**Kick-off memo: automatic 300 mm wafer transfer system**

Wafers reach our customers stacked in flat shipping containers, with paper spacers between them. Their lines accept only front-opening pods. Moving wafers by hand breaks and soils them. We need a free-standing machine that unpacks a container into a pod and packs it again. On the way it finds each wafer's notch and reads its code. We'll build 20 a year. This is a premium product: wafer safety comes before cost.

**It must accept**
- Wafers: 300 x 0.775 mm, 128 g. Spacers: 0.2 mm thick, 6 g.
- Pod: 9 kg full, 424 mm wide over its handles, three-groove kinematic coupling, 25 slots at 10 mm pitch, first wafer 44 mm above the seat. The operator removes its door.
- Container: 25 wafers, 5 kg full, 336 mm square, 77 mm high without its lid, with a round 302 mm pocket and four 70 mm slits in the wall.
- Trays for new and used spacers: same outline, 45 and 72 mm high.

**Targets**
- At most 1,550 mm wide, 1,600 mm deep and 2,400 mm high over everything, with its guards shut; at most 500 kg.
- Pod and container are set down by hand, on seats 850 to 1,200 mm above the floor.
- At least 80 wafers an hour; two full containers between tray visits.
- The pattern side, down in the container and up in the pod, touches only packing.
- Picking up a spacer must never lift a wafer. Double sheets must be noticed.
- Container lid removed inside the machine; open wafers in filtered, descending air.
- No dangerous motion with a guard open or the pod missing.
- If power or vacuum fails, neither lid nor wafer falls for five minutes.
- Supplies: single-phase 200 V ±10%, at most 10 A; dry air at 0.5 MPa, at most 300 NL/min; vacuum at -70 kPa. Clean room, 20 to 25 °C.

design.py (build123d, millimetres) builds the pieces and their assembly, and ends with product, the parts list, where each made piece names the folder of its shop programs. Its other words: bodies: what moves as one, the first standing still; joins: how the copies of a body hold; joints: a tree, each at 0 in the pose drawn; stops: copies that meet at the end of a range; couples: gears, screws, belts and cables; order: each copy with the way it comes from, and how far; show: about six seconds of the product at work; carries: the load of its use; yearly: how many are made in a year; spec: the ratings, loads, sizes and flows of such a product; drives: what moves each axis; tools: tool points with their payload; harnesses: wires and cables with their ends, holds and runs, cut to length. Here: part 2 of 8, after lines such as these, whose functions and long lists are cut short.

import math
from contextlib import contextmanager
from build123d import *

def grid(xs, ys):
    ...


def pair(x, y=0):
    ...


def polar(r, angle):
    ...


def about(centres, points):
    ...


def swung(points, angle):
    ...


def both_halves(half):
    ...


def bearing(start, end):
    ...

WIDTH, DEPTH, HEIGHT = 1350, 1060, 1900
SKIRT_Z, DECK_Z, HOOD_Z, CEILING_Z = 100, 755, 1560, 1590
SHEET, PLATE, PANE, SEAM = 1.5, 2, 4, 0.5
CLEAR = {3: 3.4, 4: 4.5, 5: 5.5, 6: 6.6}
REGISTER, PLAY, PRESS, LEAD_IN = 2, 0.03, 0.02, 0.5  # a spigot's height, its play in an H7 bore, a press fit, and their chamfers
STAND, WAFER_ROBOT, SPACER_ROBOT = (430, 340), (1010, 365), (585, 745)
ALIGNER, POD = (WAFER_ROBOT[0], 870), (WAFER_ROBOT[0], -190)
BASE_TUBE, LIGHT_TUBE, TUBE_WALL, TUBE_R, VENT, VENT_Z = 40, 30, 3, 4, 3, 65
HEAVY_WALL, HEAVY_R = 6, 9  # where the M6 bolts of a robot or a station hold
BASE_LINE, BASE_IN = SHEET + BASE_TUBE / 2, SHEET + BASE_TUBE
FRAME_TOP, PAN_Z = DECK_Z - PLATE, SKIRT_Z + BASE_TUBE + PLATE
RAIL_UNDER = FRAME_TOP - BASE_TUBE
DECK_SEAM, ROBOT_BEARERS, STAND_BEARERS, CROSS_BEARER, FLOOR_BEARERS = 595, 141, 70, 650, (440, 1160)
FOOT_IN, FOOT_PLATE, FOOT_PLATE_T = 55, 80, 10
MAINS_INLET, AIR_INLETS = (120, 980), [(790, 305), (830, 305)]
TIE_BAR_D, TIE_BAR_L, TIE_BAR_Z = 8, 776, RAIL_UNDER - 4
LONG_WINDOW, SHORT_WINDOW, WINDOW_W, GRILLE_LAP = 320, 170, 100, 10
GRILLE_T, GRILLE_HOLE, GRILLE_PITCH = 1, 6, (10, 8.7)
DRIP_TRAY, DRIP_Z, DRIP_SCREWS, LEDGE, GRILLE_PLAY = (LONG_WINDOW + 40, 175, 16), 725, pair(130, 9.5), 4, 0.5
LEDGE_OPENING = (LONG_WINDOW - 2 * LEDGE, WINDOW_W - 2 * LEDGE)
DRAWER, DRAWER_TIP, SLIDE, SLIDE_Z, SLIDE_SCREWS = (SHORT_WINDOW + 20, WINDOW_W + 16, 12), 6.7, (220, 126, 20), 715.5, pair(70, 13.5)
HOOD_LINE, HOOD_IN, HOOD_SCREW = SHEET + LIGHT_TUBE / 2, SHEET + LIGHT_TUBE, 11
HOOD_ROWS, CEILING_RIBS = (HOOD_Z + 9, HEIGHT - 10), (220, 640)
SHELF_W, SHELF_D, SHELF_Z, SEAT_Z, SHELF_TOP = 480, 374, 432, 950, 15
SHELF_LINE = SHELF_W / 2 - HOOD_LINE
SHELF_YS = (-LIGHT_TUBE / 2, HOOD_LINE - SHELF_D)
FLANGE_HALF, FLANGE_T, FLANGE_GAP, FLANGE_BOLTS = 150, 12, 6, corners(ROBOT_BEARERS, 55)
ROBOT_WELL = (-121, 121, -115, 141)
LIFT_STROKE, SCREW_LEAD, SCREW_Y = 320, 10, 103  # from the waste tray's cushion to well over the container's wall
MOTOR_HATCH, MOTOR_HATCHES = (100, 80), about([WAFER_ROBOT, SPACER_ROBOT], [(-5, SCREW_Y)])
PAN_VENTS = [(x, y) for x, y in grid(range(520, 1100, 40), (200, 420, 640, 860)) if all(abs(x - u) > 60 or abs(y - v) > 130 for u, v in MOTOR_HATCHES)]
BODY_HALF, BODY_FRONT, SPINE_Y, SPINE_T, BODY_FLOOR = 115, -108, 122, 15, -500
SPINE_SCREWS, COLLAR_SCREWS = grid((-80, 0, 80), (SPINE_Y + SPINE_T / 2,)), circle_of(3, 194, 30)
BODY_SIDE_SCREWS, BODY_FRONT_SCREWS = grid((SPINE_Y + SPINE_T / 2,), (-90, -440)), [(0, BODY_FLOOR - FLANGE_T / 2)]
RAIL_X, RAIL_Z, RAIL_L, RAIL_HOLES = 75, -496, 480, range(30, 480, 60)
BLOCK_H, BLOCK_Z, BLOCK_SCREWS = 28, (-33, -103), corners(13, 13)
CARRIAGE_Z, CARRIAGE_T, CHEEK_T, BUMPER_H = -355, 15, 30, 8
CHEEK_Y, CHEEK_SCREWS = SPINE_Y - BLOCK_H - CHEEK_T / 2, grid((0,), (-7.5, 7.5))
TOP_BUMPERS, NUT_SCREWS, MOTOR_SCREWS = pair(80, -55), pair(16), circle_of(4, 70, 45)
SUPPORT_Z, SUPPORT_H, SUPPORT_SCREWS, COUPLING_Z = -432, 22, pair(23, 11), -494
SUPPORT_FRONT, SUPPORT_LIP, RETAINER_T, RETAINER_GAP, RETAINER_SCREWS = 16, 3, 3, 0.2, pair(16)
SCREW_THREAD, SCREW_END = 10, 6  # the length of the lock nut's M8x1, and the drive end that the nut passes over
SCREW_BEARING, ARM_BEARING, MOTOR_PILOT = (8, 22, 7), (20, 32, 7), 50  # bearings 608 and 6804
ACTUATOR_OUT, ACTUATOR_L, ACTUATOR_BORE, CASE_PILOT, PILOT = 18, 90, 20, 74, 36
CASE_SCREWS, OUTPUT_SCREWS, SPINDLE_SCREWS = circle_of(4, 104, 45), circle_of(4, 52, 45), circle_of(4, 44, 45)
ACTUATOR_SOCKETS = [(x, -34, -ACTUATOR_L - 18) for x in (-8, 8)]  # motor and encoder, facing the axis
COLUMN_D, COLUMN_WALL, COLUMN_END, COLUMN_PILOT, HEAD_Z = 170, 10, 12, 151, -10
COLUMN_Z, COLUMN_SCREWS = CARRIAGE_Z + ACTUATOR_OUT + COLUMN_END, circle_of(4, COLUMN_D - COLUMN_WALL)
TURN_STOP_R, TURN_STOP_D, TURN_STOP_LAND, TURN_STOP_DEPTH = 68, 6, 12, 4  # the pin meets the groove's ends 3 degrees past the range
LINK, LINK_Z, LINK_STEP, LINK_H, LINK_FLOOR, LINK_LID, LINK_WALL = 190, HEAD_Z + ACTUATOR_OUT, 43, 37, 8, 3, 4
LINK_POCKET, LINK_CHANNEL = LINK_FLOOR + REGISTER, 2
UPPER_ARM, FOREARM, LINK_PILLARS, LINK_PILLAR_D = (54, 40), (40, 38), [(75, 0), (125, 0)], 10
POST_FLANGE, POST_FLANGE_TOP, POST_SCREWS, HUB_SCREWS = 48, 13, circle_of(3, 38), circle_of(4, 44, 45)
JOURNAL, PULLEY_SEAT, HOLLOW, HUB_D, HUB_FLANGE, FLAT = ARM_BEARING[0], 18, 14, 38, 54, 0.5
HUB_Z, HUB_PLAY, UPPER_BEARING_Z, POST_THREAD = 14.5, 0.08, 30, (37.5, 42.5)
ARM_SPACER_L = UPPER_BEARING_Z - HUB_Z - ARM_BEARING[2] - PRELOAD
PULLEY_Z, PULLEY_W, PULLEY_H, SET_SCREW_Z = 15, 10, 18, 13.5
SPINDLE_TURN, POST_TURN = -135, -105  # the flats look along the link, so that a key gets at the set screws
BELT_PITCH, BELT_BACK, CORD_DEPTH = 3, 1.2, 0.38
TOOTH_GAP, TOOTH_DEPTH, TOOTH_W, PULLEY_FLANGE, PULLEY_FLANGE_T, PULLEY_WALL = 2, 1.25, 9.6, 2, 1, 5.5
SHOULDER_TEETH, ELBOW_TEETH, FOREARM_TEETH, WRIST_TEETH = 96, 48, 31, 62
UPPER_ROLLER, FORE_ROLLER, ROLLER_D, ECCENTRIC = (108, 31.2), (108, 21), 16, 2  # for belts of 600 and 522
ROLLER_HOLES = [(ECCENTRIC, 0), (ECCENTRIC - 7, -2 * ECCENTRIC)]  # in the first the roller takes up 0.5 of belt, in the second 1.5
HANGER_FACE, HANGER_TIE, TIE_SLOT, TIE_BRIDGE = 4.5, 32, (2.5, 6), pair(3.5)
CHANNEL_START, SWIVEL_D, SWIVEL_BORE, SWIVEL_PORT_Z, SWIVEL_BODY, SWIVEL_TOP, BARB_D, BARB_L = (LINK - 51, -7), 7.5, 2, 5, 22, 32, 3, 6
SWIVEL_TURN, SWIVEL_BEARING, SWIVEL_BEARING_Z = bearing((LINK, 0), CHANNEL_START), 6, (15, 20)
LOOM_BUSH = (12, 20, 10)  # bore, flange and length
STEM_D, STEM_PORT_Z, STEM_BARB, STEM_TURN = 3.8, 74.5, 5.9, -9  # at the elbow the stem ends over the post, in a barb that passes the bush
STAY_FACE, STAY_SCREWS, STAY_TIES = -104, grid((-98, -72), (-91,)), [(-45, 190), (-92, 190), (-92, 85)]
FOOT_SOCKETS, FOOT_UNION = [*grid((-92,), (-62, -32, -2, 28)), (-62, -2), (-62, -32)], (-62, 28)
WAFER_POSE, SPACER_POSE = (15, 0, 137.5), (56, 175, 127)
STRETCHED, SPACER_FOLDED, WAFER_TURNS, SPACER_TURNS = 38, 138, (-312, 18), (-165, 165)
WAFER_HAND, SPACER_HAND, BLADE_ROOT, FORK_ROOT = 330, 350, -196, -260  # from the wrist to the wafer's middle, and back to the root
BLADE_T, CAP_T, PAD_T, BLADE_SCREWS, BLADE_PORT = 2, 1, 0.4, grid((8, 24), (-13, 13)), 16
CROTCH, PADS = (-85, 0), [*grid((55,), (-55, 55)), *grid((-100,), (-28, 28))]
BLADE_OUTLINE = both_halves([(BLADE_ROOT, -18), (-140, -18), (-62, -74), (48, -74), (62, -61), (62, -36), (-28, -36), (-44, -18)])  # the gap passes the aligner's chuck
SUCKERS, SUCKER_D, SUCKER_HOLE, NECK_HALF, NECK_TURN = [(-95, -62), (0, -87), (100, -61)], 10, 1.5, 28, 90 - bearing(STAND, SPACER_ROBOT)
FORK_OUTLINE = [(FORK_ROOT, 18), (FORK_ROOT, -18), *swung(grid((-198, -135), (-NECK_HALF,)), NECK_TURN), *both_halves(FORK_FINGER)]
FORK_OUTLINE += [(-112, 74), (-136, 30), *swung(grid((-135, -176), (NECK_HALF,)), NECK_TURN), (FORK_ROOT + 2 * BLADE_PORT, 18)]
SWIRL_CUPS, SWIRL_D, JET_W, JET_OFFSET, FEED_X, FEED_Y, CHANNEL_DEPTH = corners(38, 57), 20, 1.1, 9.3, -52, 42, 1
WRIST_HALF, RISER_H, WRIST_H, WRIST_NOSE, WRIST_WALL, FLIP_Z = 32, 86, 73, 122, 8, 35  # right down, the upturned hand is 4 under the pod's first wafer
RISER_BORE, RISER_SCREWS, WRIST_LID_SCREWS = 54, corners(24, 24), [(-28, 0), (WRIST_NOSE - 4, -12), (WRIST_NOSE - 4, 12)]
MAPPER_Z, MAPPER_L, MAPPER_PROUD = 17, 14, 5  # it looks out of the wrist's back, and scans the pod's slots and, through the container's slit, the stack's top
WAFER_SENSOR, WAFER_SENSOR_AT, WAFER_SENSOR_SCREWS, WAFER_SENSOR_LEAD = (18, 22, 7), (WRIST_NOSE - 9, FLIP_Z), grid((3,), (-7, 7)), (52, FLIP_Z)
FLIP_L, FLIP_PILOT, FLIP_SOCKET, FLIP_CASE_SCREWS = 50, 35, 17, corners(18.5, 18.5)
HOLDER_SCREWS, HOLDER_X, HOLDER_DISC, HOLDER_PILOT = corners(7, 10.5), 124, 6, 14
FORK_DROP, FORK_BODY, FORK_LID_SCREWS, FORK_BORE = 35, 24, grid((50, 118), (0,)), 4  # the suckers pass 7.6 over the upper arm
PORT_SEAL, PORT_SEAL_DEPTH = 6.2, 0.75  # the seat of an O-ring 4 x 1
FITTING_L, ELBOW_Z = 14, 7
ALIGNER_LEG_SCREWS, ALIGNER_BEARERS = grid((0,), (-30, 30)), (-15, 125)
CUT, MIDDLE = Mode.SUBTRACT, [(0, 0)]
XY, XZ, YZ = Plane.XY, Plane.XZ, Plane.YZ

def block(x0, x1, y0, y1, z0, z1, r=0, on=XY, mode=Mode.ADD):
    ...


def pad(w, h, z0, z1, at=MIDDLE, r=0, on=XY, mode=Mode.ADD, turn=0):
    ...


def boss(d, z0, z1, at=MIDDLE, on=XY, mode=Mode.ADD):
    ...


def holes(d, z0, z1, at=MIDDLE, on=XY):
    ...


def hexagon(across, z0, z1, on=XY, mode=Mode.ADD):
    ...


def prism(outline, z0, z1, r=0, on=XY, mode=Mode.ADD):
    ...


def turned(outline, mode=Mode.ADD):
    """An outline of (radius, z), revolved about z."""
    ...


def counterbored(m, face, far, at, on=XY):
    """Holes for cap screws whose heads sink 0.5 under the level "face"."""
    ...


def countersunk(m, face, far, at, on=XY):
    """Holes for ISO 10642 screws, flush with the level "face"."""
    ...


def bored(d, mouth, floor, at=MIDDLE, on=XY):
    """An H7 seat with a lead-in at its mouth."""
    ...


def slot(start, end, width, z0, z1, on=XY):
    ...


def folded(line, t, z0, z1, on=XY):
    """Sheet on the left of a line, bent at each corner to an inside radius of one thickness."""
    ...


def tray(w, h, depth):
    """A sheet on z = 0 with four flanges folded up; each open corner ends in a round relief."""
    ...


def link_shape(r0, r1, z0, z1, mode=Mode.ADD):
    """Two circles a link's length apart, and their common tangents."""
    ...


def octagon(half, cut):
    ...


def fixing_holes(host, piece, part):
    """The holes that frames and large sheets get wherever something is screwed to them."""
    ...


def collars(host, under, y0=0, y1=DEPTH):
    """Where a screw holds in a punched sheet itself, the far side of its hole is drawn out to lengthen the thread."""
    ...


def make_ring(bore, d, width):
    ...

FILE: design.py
def make_robot_collar():
    """The gap seal round the column."""
    with BuildPart() as part:
        turned([(COLUMN_D / 2 + 1, 0), (108, 0), (108, 5), (107, 6), (COLUMN_D / 2 + 1, 6)])
        countersunk(4, 6, 0, COLLAR_SCREWS)
    return part.part


def make_robot_spine():
    """Its rail face lies on y = 0."""
    with BuildPart() as part:
        low, high = BODY_FLOOR - REGISTER, REGISTER - FLANGE_T
        block(-BODY_HALF, BODY_HALF, 0, SPINE_T, low, high)
        block(RAIL_X + 7.5, BODY_HALF, -REGISTER, 0, RAIL_Z, RAIL_Z + RAIL_L)  # datum edge of the master rail
        ends = about([(0, -SPINE_Y)], SPINE_SCREWS)
        holes(6, high, high - 21, ends)
        holes(6, low, low + 21, ends[::2])
        holes(4, -SPINE_T, 0, grid((-RAIL_X, RAIL_X), [RAIL_Z + z for z in RAIL_HOLES]), XZ)
        holes(5, -SPINE_T, 0, about([(0, SUPPORT_Z)], SUPPORT_SCREWS), XZ)
        for side in (-1, 1):
            holes(4, side * BODY_HALF, side * (BODY_HALF - 10), about([(-SPINE_Y, 0)], BODY_SIDE_SCREWS), YZ)
    return part.part


def make_robot_foot():
    with BuildPart() as part:
        block(-BODY_HALF, BODY_HALF, BODY_FRONT, SPINE_Y + SPINE_T, -FLANGE_T, 0, r=3)
        block(-BODY_HALF, BODY_HALF, SPINE_Y, SPINE_Y + SPINE_T, -REGISTER, 0, mode=CUT)  # locates the spine
        counterbored(6, -FLANGE_T, 0, SPINE_SCREWS[::2])
        bored(MOTOR_PILOT, -FLANGE_T, -8, [(0, SCREW_Y)])
        holes(34, -FLANGE_T, 0, [(0, SCREW_Y)])
        holes(4, -FLANGE_T, 0, about([(0, SCREW_Y)], MOTOR_SCREWS) + STAY_SCREWS)
        holes(5, -FLANGE_T, 0, pair(RAIL_X, CHEEK_Y))
        slot((0, 0), (-39, -87), 30, -FLANGE_T, 0)  # the loom's loop dips through it
        pad(70, 110, -FLANGE_T, 0, [(60, -30)], r=12, mode=CUT)  # the way out for air
        holes(14, -FLANGE_T, 0, FOOT_SOCKETS + [FOOT_UNION])  # M14x1
        holes(4, -BODY_FRONT, -BODY_FRONT - 10, about([(0, -BODY_FLOOR)], BODY_FRONT_SCREWS), XZ)
    return part.part


def make_loom_stay():
    """Stands on the foot, inside the cover's front."""
    with BuildPart() as part:
        back, top = STAY_FACE - PLATE, STAY_TIES[0][1] + 12
        folded([(back, top), (back, 0), (back + 24, 0)], PLATE, -106, -32, YZ)
        block(-62, 0, -20, top - 40, -back - 30, -back, r=6, on=XZ, mode=CUT)
        holes(CLEAR[4], 0, PLATE, STAY_SCREWS)
        pad(*TIE_SLOT, -STAY_FACE, -back, about(STAY_TIES, TIE_BRIDGE), on=XZ, mode=CUT)
    return part.part


def make_loom_hanger():
    """Holds the loom on the axis of an actuator or of the wrist."""
    with BuildPart() as part:
        folded([(22, 0), (HANGER_FACE, 0), (HANGER_FACE, -HANGER_TIE - 7)], SHEET, -22, 22, YZ)
        for side in (-1, 1):
            prism([(side * 22, 15), (side * 22, 23), (side * 14, 23)], -SHEET, 0, mode=CUT)
        holes(CLEAR[4], -SHEET, 0, SPINDLE_SCREWS[:2])
        pad(*TIE_SLOT, -HANGER_FACE - SHEET, -HANGER_FACE, about([(0, -HANGER_TIE)], TIE_BRIDGE), on=XZ, mode=CUT)
    return part.part


def make_robot_socket():
    """Its thread points to -z."""
    with BuildPart() as part:
        boss(14, -FLANGE_T, 0)
        hexagon(17, 0, 4)
        boss(12, 4, FITTING_L)
    return part.part


def make_robot_union():
    with BuildPart() as part:
        boss(14, -FLANGE_T, 0)
        hexagon(17, 0, 4)
        boss(11, 4, FITTING_L)
        holes(2.5, -FLANGE_T, FITTING_L)
    return part.part


def robot_cover(side):
    """One side and half of the front: in one piece it would be too deep for the brake."""
    x, front, back = BODY_HALF + SHEET, BODY_FRONT - SHEET, SPINE_Y + SPINE_T
    folded([(side * SEAM / 2, front), (side * x, front), (side * x, back)][::side], SHEET, BODY_FLOOR - FLANGE_T, -FLANGE_T - SEAM)
    holes(CLEAR[4], -x, x, BODY_SIDE_SCREWS, YZ)
    holes(CLEAR[4], 0, -front, BODY_FRONT_SCREWS, XZ)


def make_robot_cover():
    with BuildPart() as part:
        robot_cover(-1)
    return part.part


def make_robot_right_cover():
    with BuildPart() as part:
        robot_cover(1)
    return part.part


def rail_outline(play):
    half = [(7.5, 0), (7.5, -7), (5.5, -9), (5.5, -10), (7.5, -12), (7.5, -15 - play)]
    return [(x + play, y) for x, y in half] + [(-x - play, y) for x, y in half[::-1]]


def make_lift_rail():
    with BuildPart() as part:
        prism(rail_outline(0), 0, RAIL_L)
        counterbored(4, 15, 0, grid((0,), RAIL_HOLES), XZ)
    return part.part


def make_lift_block():
    with BuildPart() as part:
        block(-17, 17, -BLOCK_H, -4.3, -30.5, 30.5)
        prism(rail_outline(0.03), -30.5, 30.5, mode=CUT)
        holes(4, BLOCK_H, BLOCK_H - 6, BLOCK_SCREWS, XZ)
    return part.part


def make_bumper():
    with BuildPart() as part:
        turned([(0, -8), (2.5, -8), (2.5, 0), (8, 0), (7, BUMPER_H), (0, BUMPER_H)])
    return part.part


def make_screw_support():
    """One bore takes the screw's two locating bearings; the upper stands a little proud, so that the retainer clamps them."""
    with BuildPart() as part:
        seat, top = SCREW_BEARING[1], SUPPORT_H - RETAINER_GAP
        block(-30, 30, -SUPPORT_FRONT, SPINE_Y - SCREW_Y, -SUPPORT_LIP, top)
        holes(seat - 3, -SUPPORT_LIP, 0)
        bored(seat, top, 0)
        holes(3, top - 8, top, RETAINER_SCREWS)
        holes(CLEAR[5], SCREW_Y - SPINE_Y, SUPPORT_FRONT, SUPPORT_SCREWS, XZ)
    return part.part


def make_bearing_retainer():
    with BuildPart() as part:
        pad(42, 2 * SUPPORT_FRONT, 0, RETAINER_T, r=5)
        holes(SCREW_BEARING[1] - 3, 0, RETAINER_T)
        holes(CLEAR[3], 0, RETAINER_T, RETAINER_SCREWS)
    return part.part


def make_outer_bearing_spacer():
    """It is matched to the inner one, which takes the play out of the pair."""
    _, seat, width = SCREW_BEARING
    return make_ring(seat - 3, seat - 0.2, SUPPORT_H - 2 * width)


def make_screw_bearing_spacer():
    bore, _, width = SCREW_BEARING
    return make_ring(bore + 0.1, bore + 4, SUPPORT_H - 2 * width)


def make_ball_screw():
    with BuildPart() as part:
        end, r = COUPLING_Z + 24, SCREW_END / 2
        boss(SCREW_END, end, SUPPORT_Z - SCREW_THREAD)
        boss(SCREW_BEARING[0], SUPPORT_Z - SCREW_THREAD, -5)
        boss(12, SUPPORT_Z + SUPPORT_H, -FLANGE_T - 1)  # short of the floating bearing
        block(-r, r, -r, FLAT - r, end, end + 12, mode=CUT)
    return part.part


def make_ball_nut():
    with BuildPart() as part:
        pad(42, 28, -8, 0, r=8)
        boss(24, -40, -8)
        holes(12.1, -40, 0)
        holes(CLEAR[4], -8, 0, NUT_SCREWS)
    return part.part


def make_lift_coupling():
    with BuildPart() as part:
        turned([(7, 0), (15, 0), (15, 13), (12, 13), (12, 23), (15, 23), (15, 36), (SCREW_END / 2, 36), (SCREW_END / 2, 13), (7, 13)])
        holes(4, 0, 15, grid((0,), (6, 30)), XZ)
    return part.part


def make_lift_motor_case():
    with BuildPart() as part:
        pad(60, 60, -8, 0, r=3)
        prism(octagon(30, 17), -115, -8)
        boss(MOTOR_PILOT - PLAY, 0, 3)
        holes(14.1, -30, 3)
        holes(CLEAR[4], -8, 0, MOTOR_SCREWS)
        pad(26, 18, 30, 42, grid((0,), (-40, -100)), on=XZ)  # sockets for motor and brake, and for the encoder
    return part.part


def make_lift_motor_shaft():
    with BuildPart() as part:
        boss(14, -30, 30)
        block(-7, 7, -7, FLAT - 7, 12, 30, mode=CUT)
    return part.part


def turn_stop(pose, turns):
    """Where the carriage's pin stands: in the middle of the angle that the hand never points to."""
    return polar(TURN_STOP_R, pose[1] + sum(turns) / 2 + 180)


def make_carriage():
    with BuildPart() as part:
        back = SPINE_Y - BLOCK_H
        prism([(-92, -70), (92, -70), (92, back), (30, back), (30, SPINE_Y - 3), (-30, SPINE_Y - 3), (-30, back), (-92, back)], 0, CARRIAGE_T, r=6.5)
        bored(CASE_PILOT, 0, CARRIAGE_T)
        holes(TURN_STOP_D - PRESS, 0, CARRIAGE_T, [turn_stop(WAFER_POSE, WAFER_TURNS), turn_stop(SPACER_POSE, SPACER_TURNS)])
        holes(14, 0, CARRIAGE_T, [(0, SCREW_Y)])
        holes(4, 0, CARRIAGE_T, about([(0, SCREW_Y)], NUT_SCREWS))
        holes(5, 0, CARRIAGE_T, CASE_SCREWS + TOP_BUMPERS)
        holes(CLEAR[6], 0, CARRIAGE_T, about(pair(RAIL_X, CHEEK_Y), CHEEK_SCREWS))
    return part.part


def make_carriage_cheek():
    with BuildPart() as part:
        pad(34, CHEEK_T, BODY_FLOOR + BUMPER_H - CARRIAGE_Z, 0)
        holes(6, -14.5, 0, CHEEK_SCREWS)
        holes(CLEAR[4], -CHEEK_T / 2, CHEEK_T / 2, about(grid((0,), BLOCK_Z), BLOCK_SCREWS), XZ)
    return part.part


# ---------------------------------------------------------------- robots: column and arm
def make_actuator_case():
    with BuildPart() as part:
        boss(116, -8, 0)
        boss(CASE_PILOT - PLAY, 0, REGISTER)
        boss(94, -ACTUATOR_L, -8)
        block(-15, 15, -44, ACTUATOR_SOCKETS[0][1], -ACTUATOR_L - 25, -ACTUATOR_L, r=1)  # sockets
        holes(60.1, -20, REGISTER)
        holes(ACTUATOR_BORE, -ACTUATOR_L, 0)
        holes(CLEAR[5], -8, 0, CASE_SCREWS)
        holes(4, -ACTUATOR_L, 12 - ACTUATOR_L, SPINDLE_SCREWS)
    return part.part


def make_actuator_output():
    with BuildPart() as part:
        boss(60, -20, 3)
        boss(70, 3, ACTUATOR_OUT)
        boss(PILOT - PLAY, ACTUATOR_OUT, ACTUATOR_OUT + REGISTER)
        holes(ACTUATOR_BORE, -20, ACTUATOR_OUT + REGISTER)
        holes(5, ACTUATOR_OUT - 10, ACTUATOR_OUT, OUTPUT_SCREWS)
    return part.part


def column_end(bore, way):
    """A disc on z = 0, thick toward "way"; a ring on its other side centres it in the column."""
    r, ring = COLUMN_D / 2, (COLUMN_PILOT - PLAY) / 2
    rim = [(r - LEAD_IN, COLUMN_END), (r, COLUMN_END - LEAD_IN), (r, 0), (ring, 0), (ring, LEAD_IN - REGISTER), (ring - LEAD_IN, -REGISTER)]
    turned([(x, way * z) for x, z in [(bore / 2, 0), (bore / 2, COLUMN_END), *rim, (68, -REGISTER), (68 - REGISTER, 0)]])
    counterbored(4, way * COLUMN_END, 0, COLUMN_SCREWS)


def make_column_floor():
    with BuildPart() as part:
        column_end(PILOT, -1)
        bored(PILOT, -COLUMN_END, 0)
        holes(CLEAR[5], -COLUMN_END, 0, OUTPUT_SCREWS)
        with BuildSketch(XY.offset(-COLUMN_END)):  # the stop pin's groove keeps the loom from being wound up
            SlotArc(Edge.make_circle(TURN_STOP_R, start_angle=TURN_STOP_LAND, end_angle=360 - TURN_STOP_LAND), TURN_STOP_D + 1)
        extrude(amount=TURN_STOP_DEPTH, dir=(0, 0, 1), mode=CUT)
    return part.part


def make_column():
    with BuildPart() as part:
        length = HEAD_Z - COLUMN_Z
        boss(COLUMN_D, 0, length)
        holes(COLUMN_D - 2 * COLUMN_WALL, 0, length)
        for end, way in ((0, 1), (length, -1)):
            bored(COLUMN_PILOT, end, end + way * (REGISTER + 1))
            holes(4, end, end + way * 12, COLUMN_SCREWS)
    return part.part


def make_column_top():
    with BuildPart() as part:
        column_end(CASE_PILOT, 1)
        bored(CASE_PILOT, 0, COLUMN_END)
        holes(5, 0, COLUMN_END, CASE_SCREWS)
    return part.part


def flared_end(top):
    """The end of a hollow shaft's outline, eased for the loom that leaves it."""
    r = (PULLEY_SEAT - PLAY) / 2
    return [(r, top - LEAD_IN), (r - LEAD_IN, top), (HOLLOW / 2 + 1, top), (HOLLOW / 2, top - 3)]


def set_screw_flat(d, z):
    block(d / 2 - FLAT, d / 2, -d / 2, d / 2, z - 3.5, z + 3.5, mode=CUT)


def make_shoulder_spindle():
    """Stands still in the arm's hollow actuator and carries the shoulder pulley; the loom runs up its bore."""
    with BuildPart() as part:
        top, bore = ACTUATOR_L + ACTUATOR_OUT + PULLEY_Z + PULLEY_W, HOLLOW / 2
        pilot, seat = (ACTUATOR_BORE - PLAY) / 2, (PULLEY_SEAT - PLAY) / 2
        flange = [(27 - LEAD_IN, -6), (27, LEAD_IN - 6), (27, -LEAD_IN), (27 - LEAD_IN, 0)]
        turned([(bore, -3), (bore + 1, -6), *flange, (pilot, 0), (pilot, 20), (seat, 22), *flared_end(top)])
        set_screw_flat(PULLEY_SEAT, top - SET_SCREW_Z)
        holes(CLEAR[4], -6, 0, swung(SPINDLE_SCREWS, -SPINDLE_TURN))
    return part.part


def link(radii, m, screws, roller):
    """A hollow link, centred on what drives it at the origin, with the seat of the next joint's post at its far end."""
    link_shape(*radii, 0, LINK_H)
    link_shape(*(r - LINK_WALL for r in radii), LINK_POCKET, LINK_H, CUT)
    boss(LINK_PILLAR_D, LINK_POCKET, LINK_H, LINK_PILLARS)
    holes(3, LINK_H - 9, LINK_H, LINK_PILLARS)
    holes(2 * math.hypot(*screws[0]) + 12, LINK_FLOOR, LINK_POCKET)
    bored(PILOT, 0, LINK_FLOOR)
    holes(CLEAR[m], 0, LINK_FLOOR, screws)
    holes(POST_FLANGE, LINK_FLOOR, LINK_POCKET, [(LINK, 0)])
    slot(CHANNEL_START, (LINK, 0), HOLLOW, LINK_CHANNEL, LINK_POCKET)  # leads the loom under the post
    holes(SWIVEL_D, 0, LINK_CHANNEL, [(LINK, 0)])
    countersunk(4, 0, LINK_FLOOR, about([(LINK, 0)], POST_SCREWS))
    holes(4, 0, LINK_POCKET, about([roller], ROLLER_HOLES))


def link_cover(radii):
    link_shape(*radii, 0, LINK_LID)
    holes(HUB_FLANGE + 1, 0, LINK_LID, [(LINK, 0)])
    countersunk(3, LINK_LID, 0, LINK_PILLARS)


def make_upper_arm():
    with BuildPart() as part:
        link(UPPER_ARM, 5, OUTPUT_SCREWS, UPPER_ROLLER)
    return part.part


def make_forearm():
    with BuildPart() as part:
        link(FOREARM, 4, HUB_SCREWS, FORE_ROLLER)
    return part.part


def make_upper_arm_cover():
    with BuildPart() as part:
        link_cover(UPPER_ARM)
    return part.part


def make_forearm_cover():
    with BuildPart() as part:
        link_cover(FOREARM)
    return part.part


def joint_post(end):
    """Heights are from the link's underside. The journal is turned to the bearings' bore; over it, past a relief, the lock nut's thread M20x1."""
    flange, r, (start, top) = (POST_FLANGE - PLAY) / 2, JOURNAL / 2, POST_THREAD
    mouth = [(HOLLOW / 2, POST_FLANGE_TOP + 2), (HOLLOW / 2 + 2, LINK_FLOOR + 3), (HOLLOW, LINK_FLOOR)]
    foot = [(flange - LEAD_IN, LINK_FLOOR), (flange, LINK_FLOOR + LEAD_IN), (flange, POST_FLANGE_TOP), (r + 1.7, POST_FLANGE_TOP), (r + 1.7, HUB_Z), (r, HUB_Z)]
    thread = [(r, start - 2), (r - 0.8, start - 2), (r - 0.8, start), (r, start), (r, top - 1), ((PULLEY_SEAT - PLAY) / 2, top)]
    turned(mouth + foot + thread + end)
    holes(4, LINK_FLOOR, POST_FLANGE_TOP, swung(POST_SCREWS, -POST_TURN))


def make_elbow_post():
    """It goes on into the forearm and carries the pulley that stands still there."""
    with BuildPart() as part:
        top = LINK_STEP + PULLEY_Z + PULLEY_W
        joint_post(flared_end(top))
        set_screw_flat(PULLEY_SEAT, top - SET_SCREW_Z)
    return part.part


def make_wrist_post():
    with BuildPart() as part:
        joint_post(flared_end(POST_THREAD[1])[2:])
    return part.part


def make_swivel_body():
    """Heights are from the link's underside."""
    with BuildPart() as part:
        barb = SWIVEL_D / 2 + BARB_L
        boss(SWIVEL_D - 0.05, 0, SWIVEL_BODY)
        boss(BARB_D, 0, barb, [(0, SWIVEL_PORT_Z)], YZ)
        holes(BARB_D + PLAY, SWIVEL_PORT_Z - SWIVEL_BORE, SWIVEL_BODY)
        holes(SWIVEL_BEARING + PLAY, SWIVEL_BEARING_Z[0] - PLAY, SWIVEL_BEARING_Z[1] + PLAY)
        holes(SWIVEL_BORE, 0, barb, [(0, SWIVEL_PORT_Z)], YZ)
    return part.part


def swivel_spindle():
    boss(SWIVEL_BEARING, *SWIVEL_BEARING_Z)  # its pair of ball bearings
    boss(BARB_D, 2 * SWIVEL_PORT_Z, SWIVEL_TOP)
    boss(2 * BARB_D, SWIVEL_BODY + 0.05, SWIVEL_TOP - BARB_L)


def make_swivel_stem():
    with BuildPart() as part:
        swivel_spindle()
        holes(SWIVEL_BORE, 0, SWIVEL_TOP)
    return part.part


def make_long_swivel_stem():
    with BuildPart() as part:
        swivel_spindle()
        boss(STEM_D, SWIVEL_TOP - BARB_L, STEM_PORT_Z + SWIVEL_BORE)
        boss(BARB_D, 0, STEM_BARB, [(0, STEM_PORT_Z)], YZ)
        holes(SWIVEL_BORE, 0, STEM_PORT_Z + 1.2)
        holes(SWIVEL_BORE - 0.1, 0, STEM_BARB, [(0, STEM_PORT_Z)], YZ)
    return part.part


def make_loom_bush():
    """Lines the mouth of the elbow post, round which the wires swing."""
    with BuildPart() as part:
        bore, flange, length = LOOM_BUSH
        boss(HOLLOW - 0.05, 1 - length, 0)
        boss(flange, 0, 1)
        holes(bore, 1 - length, 1)
        fillet(part.edges().filter_by(GeomType.CIRCLE).group_by(Axis.Z)[-1].sort_by(SortBy.RADIUS)[0], 1.5)
    return part.part


def make_joint_hub():
    """Turns on two bearings round a post, with a pulley outside it and the next link on its flange."""
    with BuildPart() as part:
        (_, seat, width), under, top = ARM_BEARING, PULLEY_Z + PULLEY_H, LINK_STEP + REGISTER
        r, flange, pilot = (HUB_D - HUB_PLAY) / 2, HUB_FLANGE / 2, (PILOT - PLAY) / 2
        outside = [(r - LEAD_IN, HUB_Z), (r, HUB_Z + LEAD_IN), (r, under), (flange, under), (flange, LINK_STEP), (pilot, LINK_STEP), (pilot, top - LEAD_IN), (pilot - LEAD_IN, top)]
        turned([(seat / 2 - 1.5, HUB_Z), *outside, (seat / 2 - 1.5, top)])
        bored(seat - PRESS / 2, HUB_Z, HUB_Z + width)  # M6, a light press for the thin rings
        bored(seat - PRESS / 2, top, UPPER_BEARING_Z)
        set_screw_flat(HUB_D, PULLEY_Z + SET_SCREW_Z)
        holes(4, under, LINK_STEP, HUB_SCREWS)
    return part.part


def make_arm_bearing_spacer(stock=0):
    with BuildPart() as part:
        boss(JOURNAL + 3.4, -stock, ARM_SPACER_L + stock)
        holes(JOURNAL + 0.1, -stock, ARM_SPACER_L + stock)
    return part.part


def tip_radius(teeth):
    return teeth * BELT_PITCH / math.tau - CORD_DEPTH


def pulley(teeth, bore):
    """Round grooves for a belt of 3 mm pitch. The two pulleys of a belt face opposite ways, so that it runs between their flanges."""
    tip, hub, back = tip_radius(teeth), bore / 2 + PULLEY_WALL, TOOTH_W + PULLEY_FLANGE_T
    rim = round(tip) + PULLEY_FLANGE
    outside = [(tip, 0), (tip, TOOTH_W), (rim, TOOTH_W), (rim, back), (hub, back), (hub, PULLEY_H - LEAD_IN), (hub - LEAD_IN, PULLEY_H)]
    turned([(0, 0), *outside, (0, PULLEY_H)])
    bored(bore, PULLEY_H, 0)
    with BuildSketch() as gaps:
        with PolarLocations(tip - TOOTH_DEPTH + TOOTH_GAP, teeth):
            SlotOverall(2 * TOOTH_GAP, TOOTH_GAP)
    extrude(gaps.sketch, amount=TOOTH_W, mode=CUT)
    holes(4, 0, hub, [(0, SET_SCREW_Z)], YZ)


def make_shoulder_pulley():
    with BuildPart() as part:
        pulley(SHOULDER_TEETH, PULLEY_SEAT)
    return part.part


def make_elbow_pulley():
    with BuildPart() as part:
        pulley(ELBOW_TEETH, HUB_D)
    return part.part


def make_forearm_pulley():
    with BuildPart() as part:
        pulley(FOREARM_TEETH, PULLEY_SEAT)
    return part.part


def make_wrist_pulley():
    with BuildPart() as part:
        pulley(WRIST_TEETH, HUB_D)
    return part.part


def belt_line(wheels, grown, mode):
    """Round wheels of (centre, radius), anticlockwise; one of negative radius lies outside the loop."""
    spans = [bearing(a, b) - math.degrees(math.acos((ra - rb) / math.dist(a, b))) for (a, ra), (b, rb) in zip(wheels, wheels[1:] + wheels[:1])]
    arcs = []
    for (centre, r), on, off in zip(wheels, spans[-1:] + spans[:-1], spans):
        wrap = (off - on) % math.copysign(360, r)
        arcs.append(about([centre], [polar(r + grown, on + wrap * k / 2) for k in range(3)]))
    with BuildSketch(XY.offset(0.5)) as sketch:
        with BuildLine():
            for arc, following in zip(arcs, arcs[1:] + arcs[:1]):
                ThreePointArc(*arc)
                Line(arc[-1], following[0])
        make_face()
    extrude(sketch.sketch, amount=PULLEY_W - 1, dir=(0, 0, 1), mode=mode)


def make_belt(near, far, roller):
    with BuildPart() as part:
        wheels = [((0, 0), tip_radius(near)), ((LINK, 0), tip_radius(far)), (roller, -ROLLER_D / 2 - BELT_BACK)]
        belt_line(wheels, BELT_BACK, Mode.ADD)
        belt_line(wheels, 0, CUT)
    return part.part


def make_tension_axle():
    """Heights are from the link's underside. A spanner turns it about its screw, which then clamps it."""
    with BuildPart() as part:
        top = PULLEY_Z + PULLEY_W
        boss(12, LINK_POCKET, PULLEY_Z - 0.55)
        boss(10, LINK_POCKET, top + 2)
        hexagon(12, top + 0.55, top + 2)
        holes(CLEAR[4], LINK_POCKET, top + 2, [(ECCENTRIC, 0)])
    return part.part


def make_tension_roller():
    with BuildPart() as part:
        boss(ROLLER_D, PULLEY_Z - 0.5, PULLEY_Z + PULLEY_W + 0.5)
        holes(10.04, 0, LINK_H)
    return part.part


# ---------------------------------------------------------------- robots: wrists and hands
def make_wrist_riser():
    with BuildPart() as part:
        pad(2 * WRIST_HALF, 2 * WRIST_HALF, 0, RISER_H, r=3)
        bored(RISER_BORE, RISER_H, LINK_FLOOR)
        bored(PILOT, 0, LINK_FLOOR)
        holes(CLEAR[4], 0, LINK_FLOOR, HUB_SCREWS)
        holes(4, RISER_H - 12, RISER_H, RISER_SCREWS)
    return part.part


def make_wrist_housing():
    with BuildPart() as part:
        block(-WRIST_HALF, WRIST_NOSE, -WRIST_HALF, WRIST_HALF, 0, WRIST_H, r=3)
        boss(RISER_BORE - PLAY, -REGISTER, 0)
        back, nose, side = 3 - WRIST_HALF, WRIST_NOSE - WRIST_WALL, WRIST_HALF - 2.5
        half = [(back + 6, 0), (back, 10), (back, side), (nose, side)]  # the back wall swells round the cover's screw
        prism(half + [(x, -y) for x, y in half[:0:-1]], LINK_FLOOR, WRIST_H, r=6.5, mode=CUT)
        holes(40, -REGISTER, LINK_FLOOR)
        holes(CLEAR[4], 0, LINK_FLOOR, RISER_SCREWS)
        holes(3, WRIST_H - 8, WRIST_H, WRIST_LID_SCREWS)
        holes(8, -WRIST_HALF, 0, [(0, MAPPER_Z)], YZ)  # M8x1
        holes(3, -WRIST_HALF, 7 - WRIST_HALF, about([WAFER_SENSOR_AT], WAFER_SENSOR_SCREWS), XZ)
        holes(CLEAR[4], -WRIST_HALF, -side, [WAFER_SENSOR_LEAD], XZ)
        holes(FLIP_PILOT, nose, WRIST_NOSE, [(0, FLIP_Z)], YZ)
        countersunk(3, WRIST_NOSE, nose, about([(0, FLIP_Z)], FLIP_CASE_SCREWS), YZ)
    return part.part


def make_wafer_sensor():
    with BuildPart() as part:
        w, h, t = WAFER_SENSOR
        pad(w, h, -t, 0, r=1)
        block(w / 2 - 0.5, w / 2, -5, 5, 1.5 - t, -1.5, mode=CUT)  # window
        holes(CLEAR[3], -t, 0, WAFER_SENSOR_SCREWS)
    return part.part


def make_wrist_cover():
    with BuildPart() as part:
        block(-WRIST_HALF, WRIST_NOSE, -WRIST_HALF, WRIST_HALF, 0, LINK_LID, r=3)
        countersunk(3, LINK_LID, 0, WRIST_LID_SCREWS)
    return part.part


def make_flip_actuator_case():
    with BuildPart() as part:
        pad(45, 50, -FLIP_L, 0, r=3)
        boss(FLIP_PILOT - PLAY, 0, REGISTER)
        chamfer(part.edges().group_by(Axis.Z)[-1], LEAD_IN)
        holes(30.1, -12, REGISTER)
        holes(3, -FLIP_L, 0)
        holes(5, -FLIP_L, 6 - FLIP_L)  # air port
        holes(3, -8, 0, FLIP_CASE_SCREWS)
    return part.part


def make_flip_actuator_output():
    with BuildPart() as part:
        face = HOLDER_X - WRIST_NOSE + WRIST_WALL
        boss(30, -12, 3)
        boss(33, 3, face)
        holes(3, -12, face)
        holes(HOLDER_PILOT, face - 2 * REGISTER, face)
        holes(HOLDER_PILOT + 4, face - 1.15, face)  # O-ring 14 x 1.5
        holes(3, face - 8, face, HOLDER_SCREWS)
    return part.part


def blade_seat(root, z, depth):
    """Four threads round the air port and its O-ring, in a face that looks down."""
    holes(3, z, z + depth, about([(root, 0)], BLADE_SCREWS))
    holes(PORT_SEAL, z, z + PORT_SEAL_DEPTH, [(root + BLADE_PORT, 0)])


def make_hand_holder():
    """Along x from the flip actuator's face. Air enters through the spigot and leaves downward into the blade."""
    with BuildPart() as part:
        root, seat = WAFER_HAND + BLADE_ROOT - HOLDER_X, (BLADE_T + CAP_T) / 2
        pad(44, 30, 0, HOLDER_DISC, r=6, on=YZ)
        boss(HOLDER_PILOT - PLAY, -REGISTER, 0, on=YZ)
        chamfer(part.edges().group_by(Axis.X)[0], LEAD_IN)
        block(HOLDER_DISC, root + 2 * BLADE_PORT, -22, 22, seat, seat + 6)
        holes(CLEAR[3], 0, HOLDER_DISC, HOLDER_SCREWS, YZ)
        blade_seat(root, seat, 6)
        holes(3, -REGISTER, root + BLADE_PORT + 4, [(0, seat + 3)], YZ)
        holes(2.5, seat, seat + 3, [(root + BLADE_PORT, 0)])
    return part.part


def fork_outline(inset, nose, z0, z1, mode=Mode.ADD):
    with BuildSketch(XY.offset(z0)) as sketch:
        Circle(29.5 - inset)
        Rectangle(nose, 44 - 2 * inset, align=(Align.MIN, Align.CENTER))
        fillet(sketch.vertices().group_by(Axis.X)[-2], 10)
        fillet(sketch.vertices().group_by(Axis.X)[-1], 3 + inset + 0.5)
    extrude(sketch.sketch, amount=z1 - z0, dir=(0, 0, 1), mode=mode)

def make_fork_bracket():
    """Closes the wrist, and drops the fork beside the forearm, so that it gets into the lowest tray."""
    with BuildPart() as part:
        root = SPACER_HAND + FORK_ROOT
        port, nose = root + BLADE_PORT, root + 2 * BLADE_PORT
        fork_outline(0, nose, -FORK_DROP, FORK_BODY)
        block(-30, root, -30, 30, -FORK_DROP, 0, mode=CUT)
        fork_outline(3, nose - 8, LINK_FLOOR, FORK_BODY, CUT)
        boss(LINK_PILLAR_D, LINK_FLOOR, FORK_BODY, FORK_LID_SCREWS[:1])
        holes(3, FORK_BODY - 9, FORK_BODY, FORK_LID_SCREWS)
        bored(PILOT, 0, LINK_FLOOR)
        holes(CLEAR[4], 0, LINK_FLOOR, HUB_SCREWS)
        blade_seat(root, -FORK_DROP, 8)
        holes(FORK_BORE, -FORK_DROP, 0, [(port, 0)])
        holes(5, 0, LINK_FLOOR, [(port, 0)])  # M5 for the vacuum fitting
    return part.part


def make_fork_cover():
    with BuildPart() as part:
        fork_outline(0, SPACER_HAND + FORK_ROOT + 2 * BLADE_PORT, 0, LINK_LID)
        countersunk(3, LINK_LID, 0, FORK_LID_SCREWS)
    return part.part


def hand_plate(root, outline, t):
    """A two-fingered plate about the wafer's middle."""
    prism(outline, 0, t, r=5)
    holes(CLEAR[3], 0, t, about([(root, 0)], BLADE_SCREWS))


def hand_channels(runs, width):
    """Grooves in a hand's back, which its cap closes."""
    for start, end in runs:
        slot(start, end, width, BLADE_T - CHANNEL_DEPTH, BLADE_T)


def make_bernoulli_blade():
    """A jet along each cup's wall spins the air in it, and the whirl's core sucks about 1 N at 21 NL/min. Left and right turn opposite ways."""
    with BuildPart() as part:
        hand_plate(BLADE_ROOT, BLADE_OUTLINE, BLADE_T)
        holes(SWIRL_D, 0, BLADE_T, SWIRL_CUPS)
        hand_channels([((BLADE_ROOT + BLADE_PORT, 0), CROTCH)], 5)
        jets = [((x + JET_OFFSET, math.copysign(FEED_Y, y)), (x + JET_OFFSET, y)) for x, y in SWIRL_CUPS]
        for (x, y), _ in jets[2:]:
            hand_channels([(CROTCH, (FEED_X, y)), ((FEED_X, y), (x, y))], 4)
        hand_channels(jets, JET_W)
    return part.part


def make_blade_cap():
    with BuildPart() as part:
        hand_plate(BLADE_ROOT, BLADE_OUTLINE, CAP_T)
        holes(3, 0, CAP_T, [(BLADE_ROOT + BLADE_PORT, 0)])
    return part.part


def make_friction_pad():
    with BuildPart() as part:
        boss(6, -PAD_T, 0)
    return part.part


def make_vacuum_fork():
    with BuildPart() as part:
        suckers = both_halves(SUCKERS)
        knee, branch = swung([(-188, 0), (-125, 0)], NECK_TURN)
        hand_plate(FORK_ROOT, FORK_OUTLINE, BLADE_T)
        for way in ([(FORK_ROOT + BLADE_PORT, 0), (FORK_ROOT + 2 * BLADE_PORT, -4), knee, branch, *SUCKERS], [branch, (-118, 35), *suckers[:2:-1]]):
            hand_channels(zip(way, way[1:]), 5)
        boss(SUCKER_D + 4, -PAD_T, 0, suckers)
        holes(SUCKER_D, -PAD_T, 0, suckers)
        holes(SUCKER_HOLE, 0, BLADE_T, suckers)
    return part.part


def make_fork_cap():
    with BuildPart() as part:
        hand_plate(FORK_ROOT, FORK_OUTLINE, CAP_T)
        holes(3, 0, CAP_T, [(FORK_ROOT + BLADE_PORT, 0)])
    return part.part


# ---------------------------------------------------------------- frames
def upright(x, y, z):
    return Pos(x, y, z)


def along_x(x, y, z):
    return Pos(x, y, z) * YZ.location


def along_y(x, y, z):
    return Pos(x, y, z) * Plane.ZX.location


def corner_posts(line, z):
    return [Pos(x, y, z) * Rot(0, 0, 90 * k) for k, (x, y) in enumerate([(line, line), (WIDTH - line, line), (WIDTH - line, DEPTH - line), (line, DEPTH - line)])]


def both_sides(line, start, z):
    """A left rail, and the same turned round on the right."""
    return [along_y(line, start, z), Pos(WIDTH, DEPTH) * Rot(0, 0, 180) * along_y(line, start, z)]


def front_and_rear(line, start, z):
    return [along_x(start, line, z), Pos(WIDTH, DEPTH) * Rot(0, 0, 180) * along_x(start, line, z)]


# Cutting lists in the order of welding: each tube's length, and where its copies start
LOW_RAIL, TOP_RAIL = SKIRT_Z + BASE_TUBE / 2, FRAME_TOP - BASE_TUBE / 2
SEAM_FRONT, SEAM_REAR, STAND_BEARER_BACK = DECK_SEAM - BASE_TUBE / 2, DECK_SEAM + BASE_TUBE / 2, STAND[1] - STAND_BEARERS + BASE_TUBE / 2
LONG_RAIL, SIDE_RAIL, REAR_BEARER = WIDTH - 2 * BASE_IN, DEPTH - 2 * BASE_IN, DEPTH - BASE_IN - SEAM_REAR
BASE_TUBES = {
    "Leg": (FRAME_TOP - SKIRT_Z, corner_posts(BASE_LINE, SKIRT_Z)),
    "Front bottom rail": (LONG_RAIL, [along_x(BASE_IN, BASE_LINE, LOW_RAIL)]),
    "Rear bottom rail": (LONG_RAIL, [along_x(BASE_IN, DEPTH - BASE_LINE, LOW_RAIL)]),
    "Side bottom rail": (SIDE_RAIL, both_sides(BASE_LINE, BASE_IN, LOW_RAIL)),
    "Floor bearer": (SIDE_RAIL, [along_y(x, BASE_IN, LOW_RAIL) for x in FLOOR_BEARERS]),
    "Left upright": (RAIL_UNDER - SKIRT_Z - BASE_TUBE, [upright(POD[0] - SHELF_LINE - 8, BASE_LINE, SKIRT_Z + BASE_TUBE)]),
    "Right upright": (RAIL_UNDER - SKIRT_Z - BASE_TUBE, [upright(POD[0] + SHELF_LINE, BASE_LINE, SKIRT_Z + BASE_TUBE)]),
    "Front top rail": (LONG_RAIL, [along_x(BASE_IN, BASE_LINE, TOP_RAIL)]),
    "Rear top rail": (LONG_RAIL, [along_x(BASE_IN, DEPTH - BASE_LINE, TOP_RAIL)]),
    "Side top rail": (SIDE_RAIL, both_sides(BASE_LINE, BASE_IN, TOP_RAIL)),
    "Middle rail": (LONG_RAIL, [along_x(BASE_IN, DECK_SEAM, TOP_RAIL)]),
    "Wafer robot bearer": (SEAM_FRONT - BASE_IN, [along_y(WAFER_ROBOT[0] + x, BASE_IN, TOP_RAIL) for x in (-ROBOT_BEARERS, ROBOT_BEARERS)]),
    "Spacer robot bearer": (REAR_BEARER, [along_y(SPACER_ROBOT[0] + x, SEAM_REAR, TOP_RAIL) for x in (-ROBOT_BEARERS, ROBOT_BEARERS)]),
    "Aligner bearer": (REAR_BEARER, [along_y(ALIGNER[0] + x, SEAM_REAR, TOP_RAIL) for x in ALIGNER_BEARERS]),
    "Stand bearer": (WAFER_ROBOT[0] - ROBOT_BEARERS - BASE_TUBE / 2 - BASE_IN, [along_x(BASE_IN, STAND[1] - STAND_BEARERS, TOP_RAIL)]),
    "Cross bearer": (SEAM_FRONT - STAND_BEARER_BACK, [along_y(CROSS_BEARER, STAND_BEARER_BACK, TOP_RAIL)]),
    "Rear stand bearer": (CROSS_BEARER - BASE_TUBE / 2 - BASE_IN, [along_x(BASE_IN, STAND[1] + STAND_BEARERS, TOP_RAIL)]),
}
HEAVY_TUBES = ("Left upright", "Right upright", "Wafer robot bearer", "Spacer robot bearer", "Aligner bearer", "Stand bearer", "Rear stand bearer")
SILL_Z, EAVES_Z = HOOD_Z + LIGHT_TUBE / 2, HEIGHT - HOOD_LINE
HOOD_SILLS = {
    "Hood corner": (HEIGHT - SHEET - HOOD_Z, corner_posts(HOOD_LINE, HOOD_Z)),
    "Hood front sill": (WIDTH - 2 * HOOD_IN, [along_x(HOOD_IN, HOOD_LINE, SILL_Z)]),
    "Hood rear sill": (WIDTH - 2 * HOOD_IN, [along_x(HOOD_IN, DEPTH - HOOD_LINE, SILL_Z)]),
    "Hood side sill": (DEPTH - 2 * HOOD_IN, both_sides(HOOD_LINE, HOOD_IN, SILL_Z)),
}
HOOD_RAILS = {
    "Ceiling rib": (DEPTH - 10, [along_y(x, 5, CEILING_Z + PLATE + LIGHT_TUBE / 2) for x in CEILING_RIBS]),
    "Hood long rail": (WIDTH - 2 * HOOD_IN, front_and_rear(HOOD_LINE, HOOD_IN, EAVES_Z)),
    "Hood side rail": (DEPTH - 2 * HOOD_IN, both_sides(HOOD_LINE, HOOD_IN, EAVES_Z)),
}
SHELF_LOW, SHELF_HIGH = SHELF_Z + HOOD_LINE, SEAT_Z - SHELF_TOP - LIGHT_TUBE / 2
SHELF_XS, SHELF_POST = (POD[0] - SHELF_LINE, POD[0] + SHELF_LINE), SEAT_Z - SHELF_TOP - SHELF_Z - SHEET
SHELF_TUBES = {
    "Shelf rear post": (SHELF_POST, [upright(x, SHELF_YS[0], SHELF_Z + SHEET) for x in SHELF_XS]),
    "Shelf front post": (SHELF_POST, [upright(x, SHELF_YS[1], SHELF_Z + SHEET) for x in SHELF_XS]),
    "Shelf side rail": (SHELF_D - HOOD_IN - LIGHT_TUBE, [along_y(x, HOOD_IN - SHELF_D, z) for x, z in grid(SHELF_XS, (SHELF_LOW, SHELF_HIGH))]),
    "Shelf cross rail": (SHELF_W - 2 * HOOD_IN, [along_x(SHELF_XS[0] + LIGHT_TUBE / 2, y, z) for y, z in grid(SHELF_YS, (SHELF_LOW, SHELF_HIGH))]),
}


def frame_tube(name):
    """A square tube of the cutting lists, along z from 0, with a vent for welding."""
    size, length = BASE_TUBE if name in BASE_TUBES else LIGHT_TUBE, (BASE_TUBES | HOOD_SILLS | HOOD_RAILS | SHELF_TUBES)[name][0]
    wall, r = (HEAVY_WALL, HEAVY_R) if name in HEAVY_TUBES else (TUBE_WALL, TUBE_R)
    with BuildPart() as part:
        pad(size, size, 0, length, r=r)
        pad(size - 2 * wall, size - 2 * wall, 0, length, r=r - wall, mode=CUT)
        holes(VENT, 0, size / 2, [(0, VENT_Z)], YZ)
        fixing_holes("shelf" if name in SHELF_TUBES else "frame", name, part)
    return part.part


def make_leg():
    return frame_tube("Leg")


def make_front_bottom_rail():
    return frame_tube("Front bottom rail")


def make_rear_bottom_rail():
    return frame_tube("Rear bottom rail")


def make_side_bottom_rail():
    return frame_tube("Side bottom rail")


def make_floor_bearer():
    return frame_tube("Floor bearer")


def make_left_upright():
    return frame_tube("Left upright")


def make_right_upright():
    return frame_tube("Right upright")


def make_front_top_rail():
    return frame_tube("Front top rail")


def make_rear_top_rail():
    return frame_tube("Rear top rail")


def make_side_top_rail():
    return frame_tube("Side top rail")


def make_middle_rail():
    return frame_tube("Middle rail")


def make_wafer_robot_bearer():
    return frame_tube("Wafer robot bearer")


def make_spacer_robot_bearer():
    return frame_tube("Spacer robot bearer")


def make_aligner_bearer():
    return frame_tube("Aligner bearer")


def make_stand_bearer():
    return frame_tube("Stand bearer")


def make_cross_bearer():
    return frame_tube("Cross bearer")


def make_rear_stand_bearer():
    return frame_tube("Rear stand bearer")


def make_hood_corner():
    return frame_tube("Hood corner")


def make_hood_front_sill():
    return frame_tube("Hood front sill")


def make_hood_rear_sill():
    return frame_tube("Hood rear sill")


def make_hood_side_sill():
    return frame_tube("Hood side sill")


def make_ceiling_rib():
    return frame_tube("Ceiling rib")


def make_hood_long_rail():
    return frame_tube("Hood long rail")


def make_hood_side_rail():
    return frame_tube("Hood side rail")


def make_shelf_rear_post():
    return frame_tube("Shelf rear post")


def make_shelf_front_post():
    return frame_tube("Shelf front post")


def make_shelf_side_rail():
    return frame_tube("Shelf side rail")


def make_shelf_cross_rail():
    return frame_tube("Shelf cross rail")


def make_foot_plate():
    with BuildPart() as part:
        pad(FOOT_PLATE, FOOT_PLATE, -FOOT_PLATE_T, 0, r=5)
        holes(16, -FOOT_PLATE_T, 0)
    return part.part


def make_tie_bar():
    with BuildPart() as part:
        pad(TIE_BAR_D, TIE_BAR_D, 0, TIE_BAR_L)
    return part.part


def make_upright_tie_bar():
    with BuildPart() as part:
        pad(TIE_BAR_D, TIE_BAR_D, 0, RAIL_UNDER - SKIRT_Z - BASE_TUBE)
    return part.part


def make_levelling_foot():
    with BuildPart() as part:
        turned([(0, 0), (31, 0), (32, 2), (32, 9), (26, 17), (14, 25), (8, 26), (8, 125), (0, 125)])
        hexagon(26, 26, 40)
    return part.part


def make_floor_pan():
    with BuildPart() as part:
        block(5, WIDTH - 5, BASE_IN + 5, DEPTH - BASE_IN - 5, -PLATE, 0)
        pad(8, 160, -PLATE, 0, PAN_VENTS, mode=CUT)
        pad(*MOTOR_HATCH, -PLATE, 0, MOTOR_HATCHES, r=8, mode=CUT)
        holes(20.5, -PLATE, 0, [MAINS_INLET])
        holes(14.5, -PLATE, 0, AIR_INLETS)
        fixing_holes("pan", "Floor pan", part)
        collars("pan", -PLATE)
    return part.part


def grille_field(length, width=WINDOW_W):
    """The first hole, and the columns and staggered rows that fill a window."""
    (along, across), room = GRILLE_PITCH, (length - GRILLE_HOLE, width - GRILLE_HOLE)
    columns, rows = int(room[0] / along + 0.5), int(room[1] / across + 1)
    return ((0.5 - columns) * along / 2, (1 - rows) * across / 2), (columns, rows)


def grille(length, width=WINDOW_W, lap=GRILLE_LAP):
    ((x, y), (columns, rows)), (along, across) = grille_field(length, width), GRILLE_PITCH
    rim = Wire.make_rect(length + 2 * lap, width + 2 * lap)
    field = [Wire.make_circle(GRILLE_HOLE / 2, Plane((x + along * (i + j % 2 / 2), y + across * j, 0))) for i, j in grid(range(columns), range(rows))]
    extrude(Face(rim, field), amount=GRILLE_T, dir=(0, 0, -1))


def make_long_grille():
    with BuildPart() as part:
        grille(LONG_WINDOW)
    return part.part


def make_short_grille():
    with BuildPart() as part:
        grille(SHORT_WINDOW)
    return part.part


def make_loose_grille():
    with BuildPart() as part:
        grille(*LEDGE_OPENING, LEDGE - GRILLE_PLAY)
        ends = part.edges().filter_by(Axis.Z).group_by(Axis.X)
        fillet(ends[0] + ends[-1], 8)
    return part.part


def make_grille_ledge():
    with BuildPart() as part:
        pad(LONG_WINDOW + 2 * GRILLE_LAP, WINDOW_W + 2 * GRILLE_LAP, -GRILLE_T, 0, r=3)
        pad(*LEDGE_OPENING, -GRILLE_T, 0, r=4, mode=CUT)
    return part.part


def make_rear_drip_tray():
    with BuildPart() as part:
        tray(*DRIP_TRAY)
        holes(CLEAR[5], -DRIP_TRAY[1] / 2, 0, DRIP_SCREWS, XZ)
    return part.part


def make_front_drip_tray():
    with BuildPart() as part:
        tray(*DRAWER)
    return part.part


def make_tray_slide():
    """Open to the left; the drawer is pushed home against its right end."""
    with BuildPart() as part:
        length, width, height = SLIDE
        tray(*SLIDE)
        pad(20, width, 0, height, [(-length / 2, 0)], mode=CUT)
        holes(CLEAR[5], -width / 2, 0, SLIDE_SCREWS, XZ)
    return part.part


def deck_sheet(y0, y1, windows, robot):
    block(0, WIDTH, y0, y1, -PLATE, 0)
    for length, at, turn in windows:
        pad(length, WINDOW_W, -PLATE, 0, [at], r=8, mode=CUT, turn=turn)
    block(*ROBOT_WELL, -PLATE, 0, r=8, on=Plane((*robot, 0)), mode=CUT)
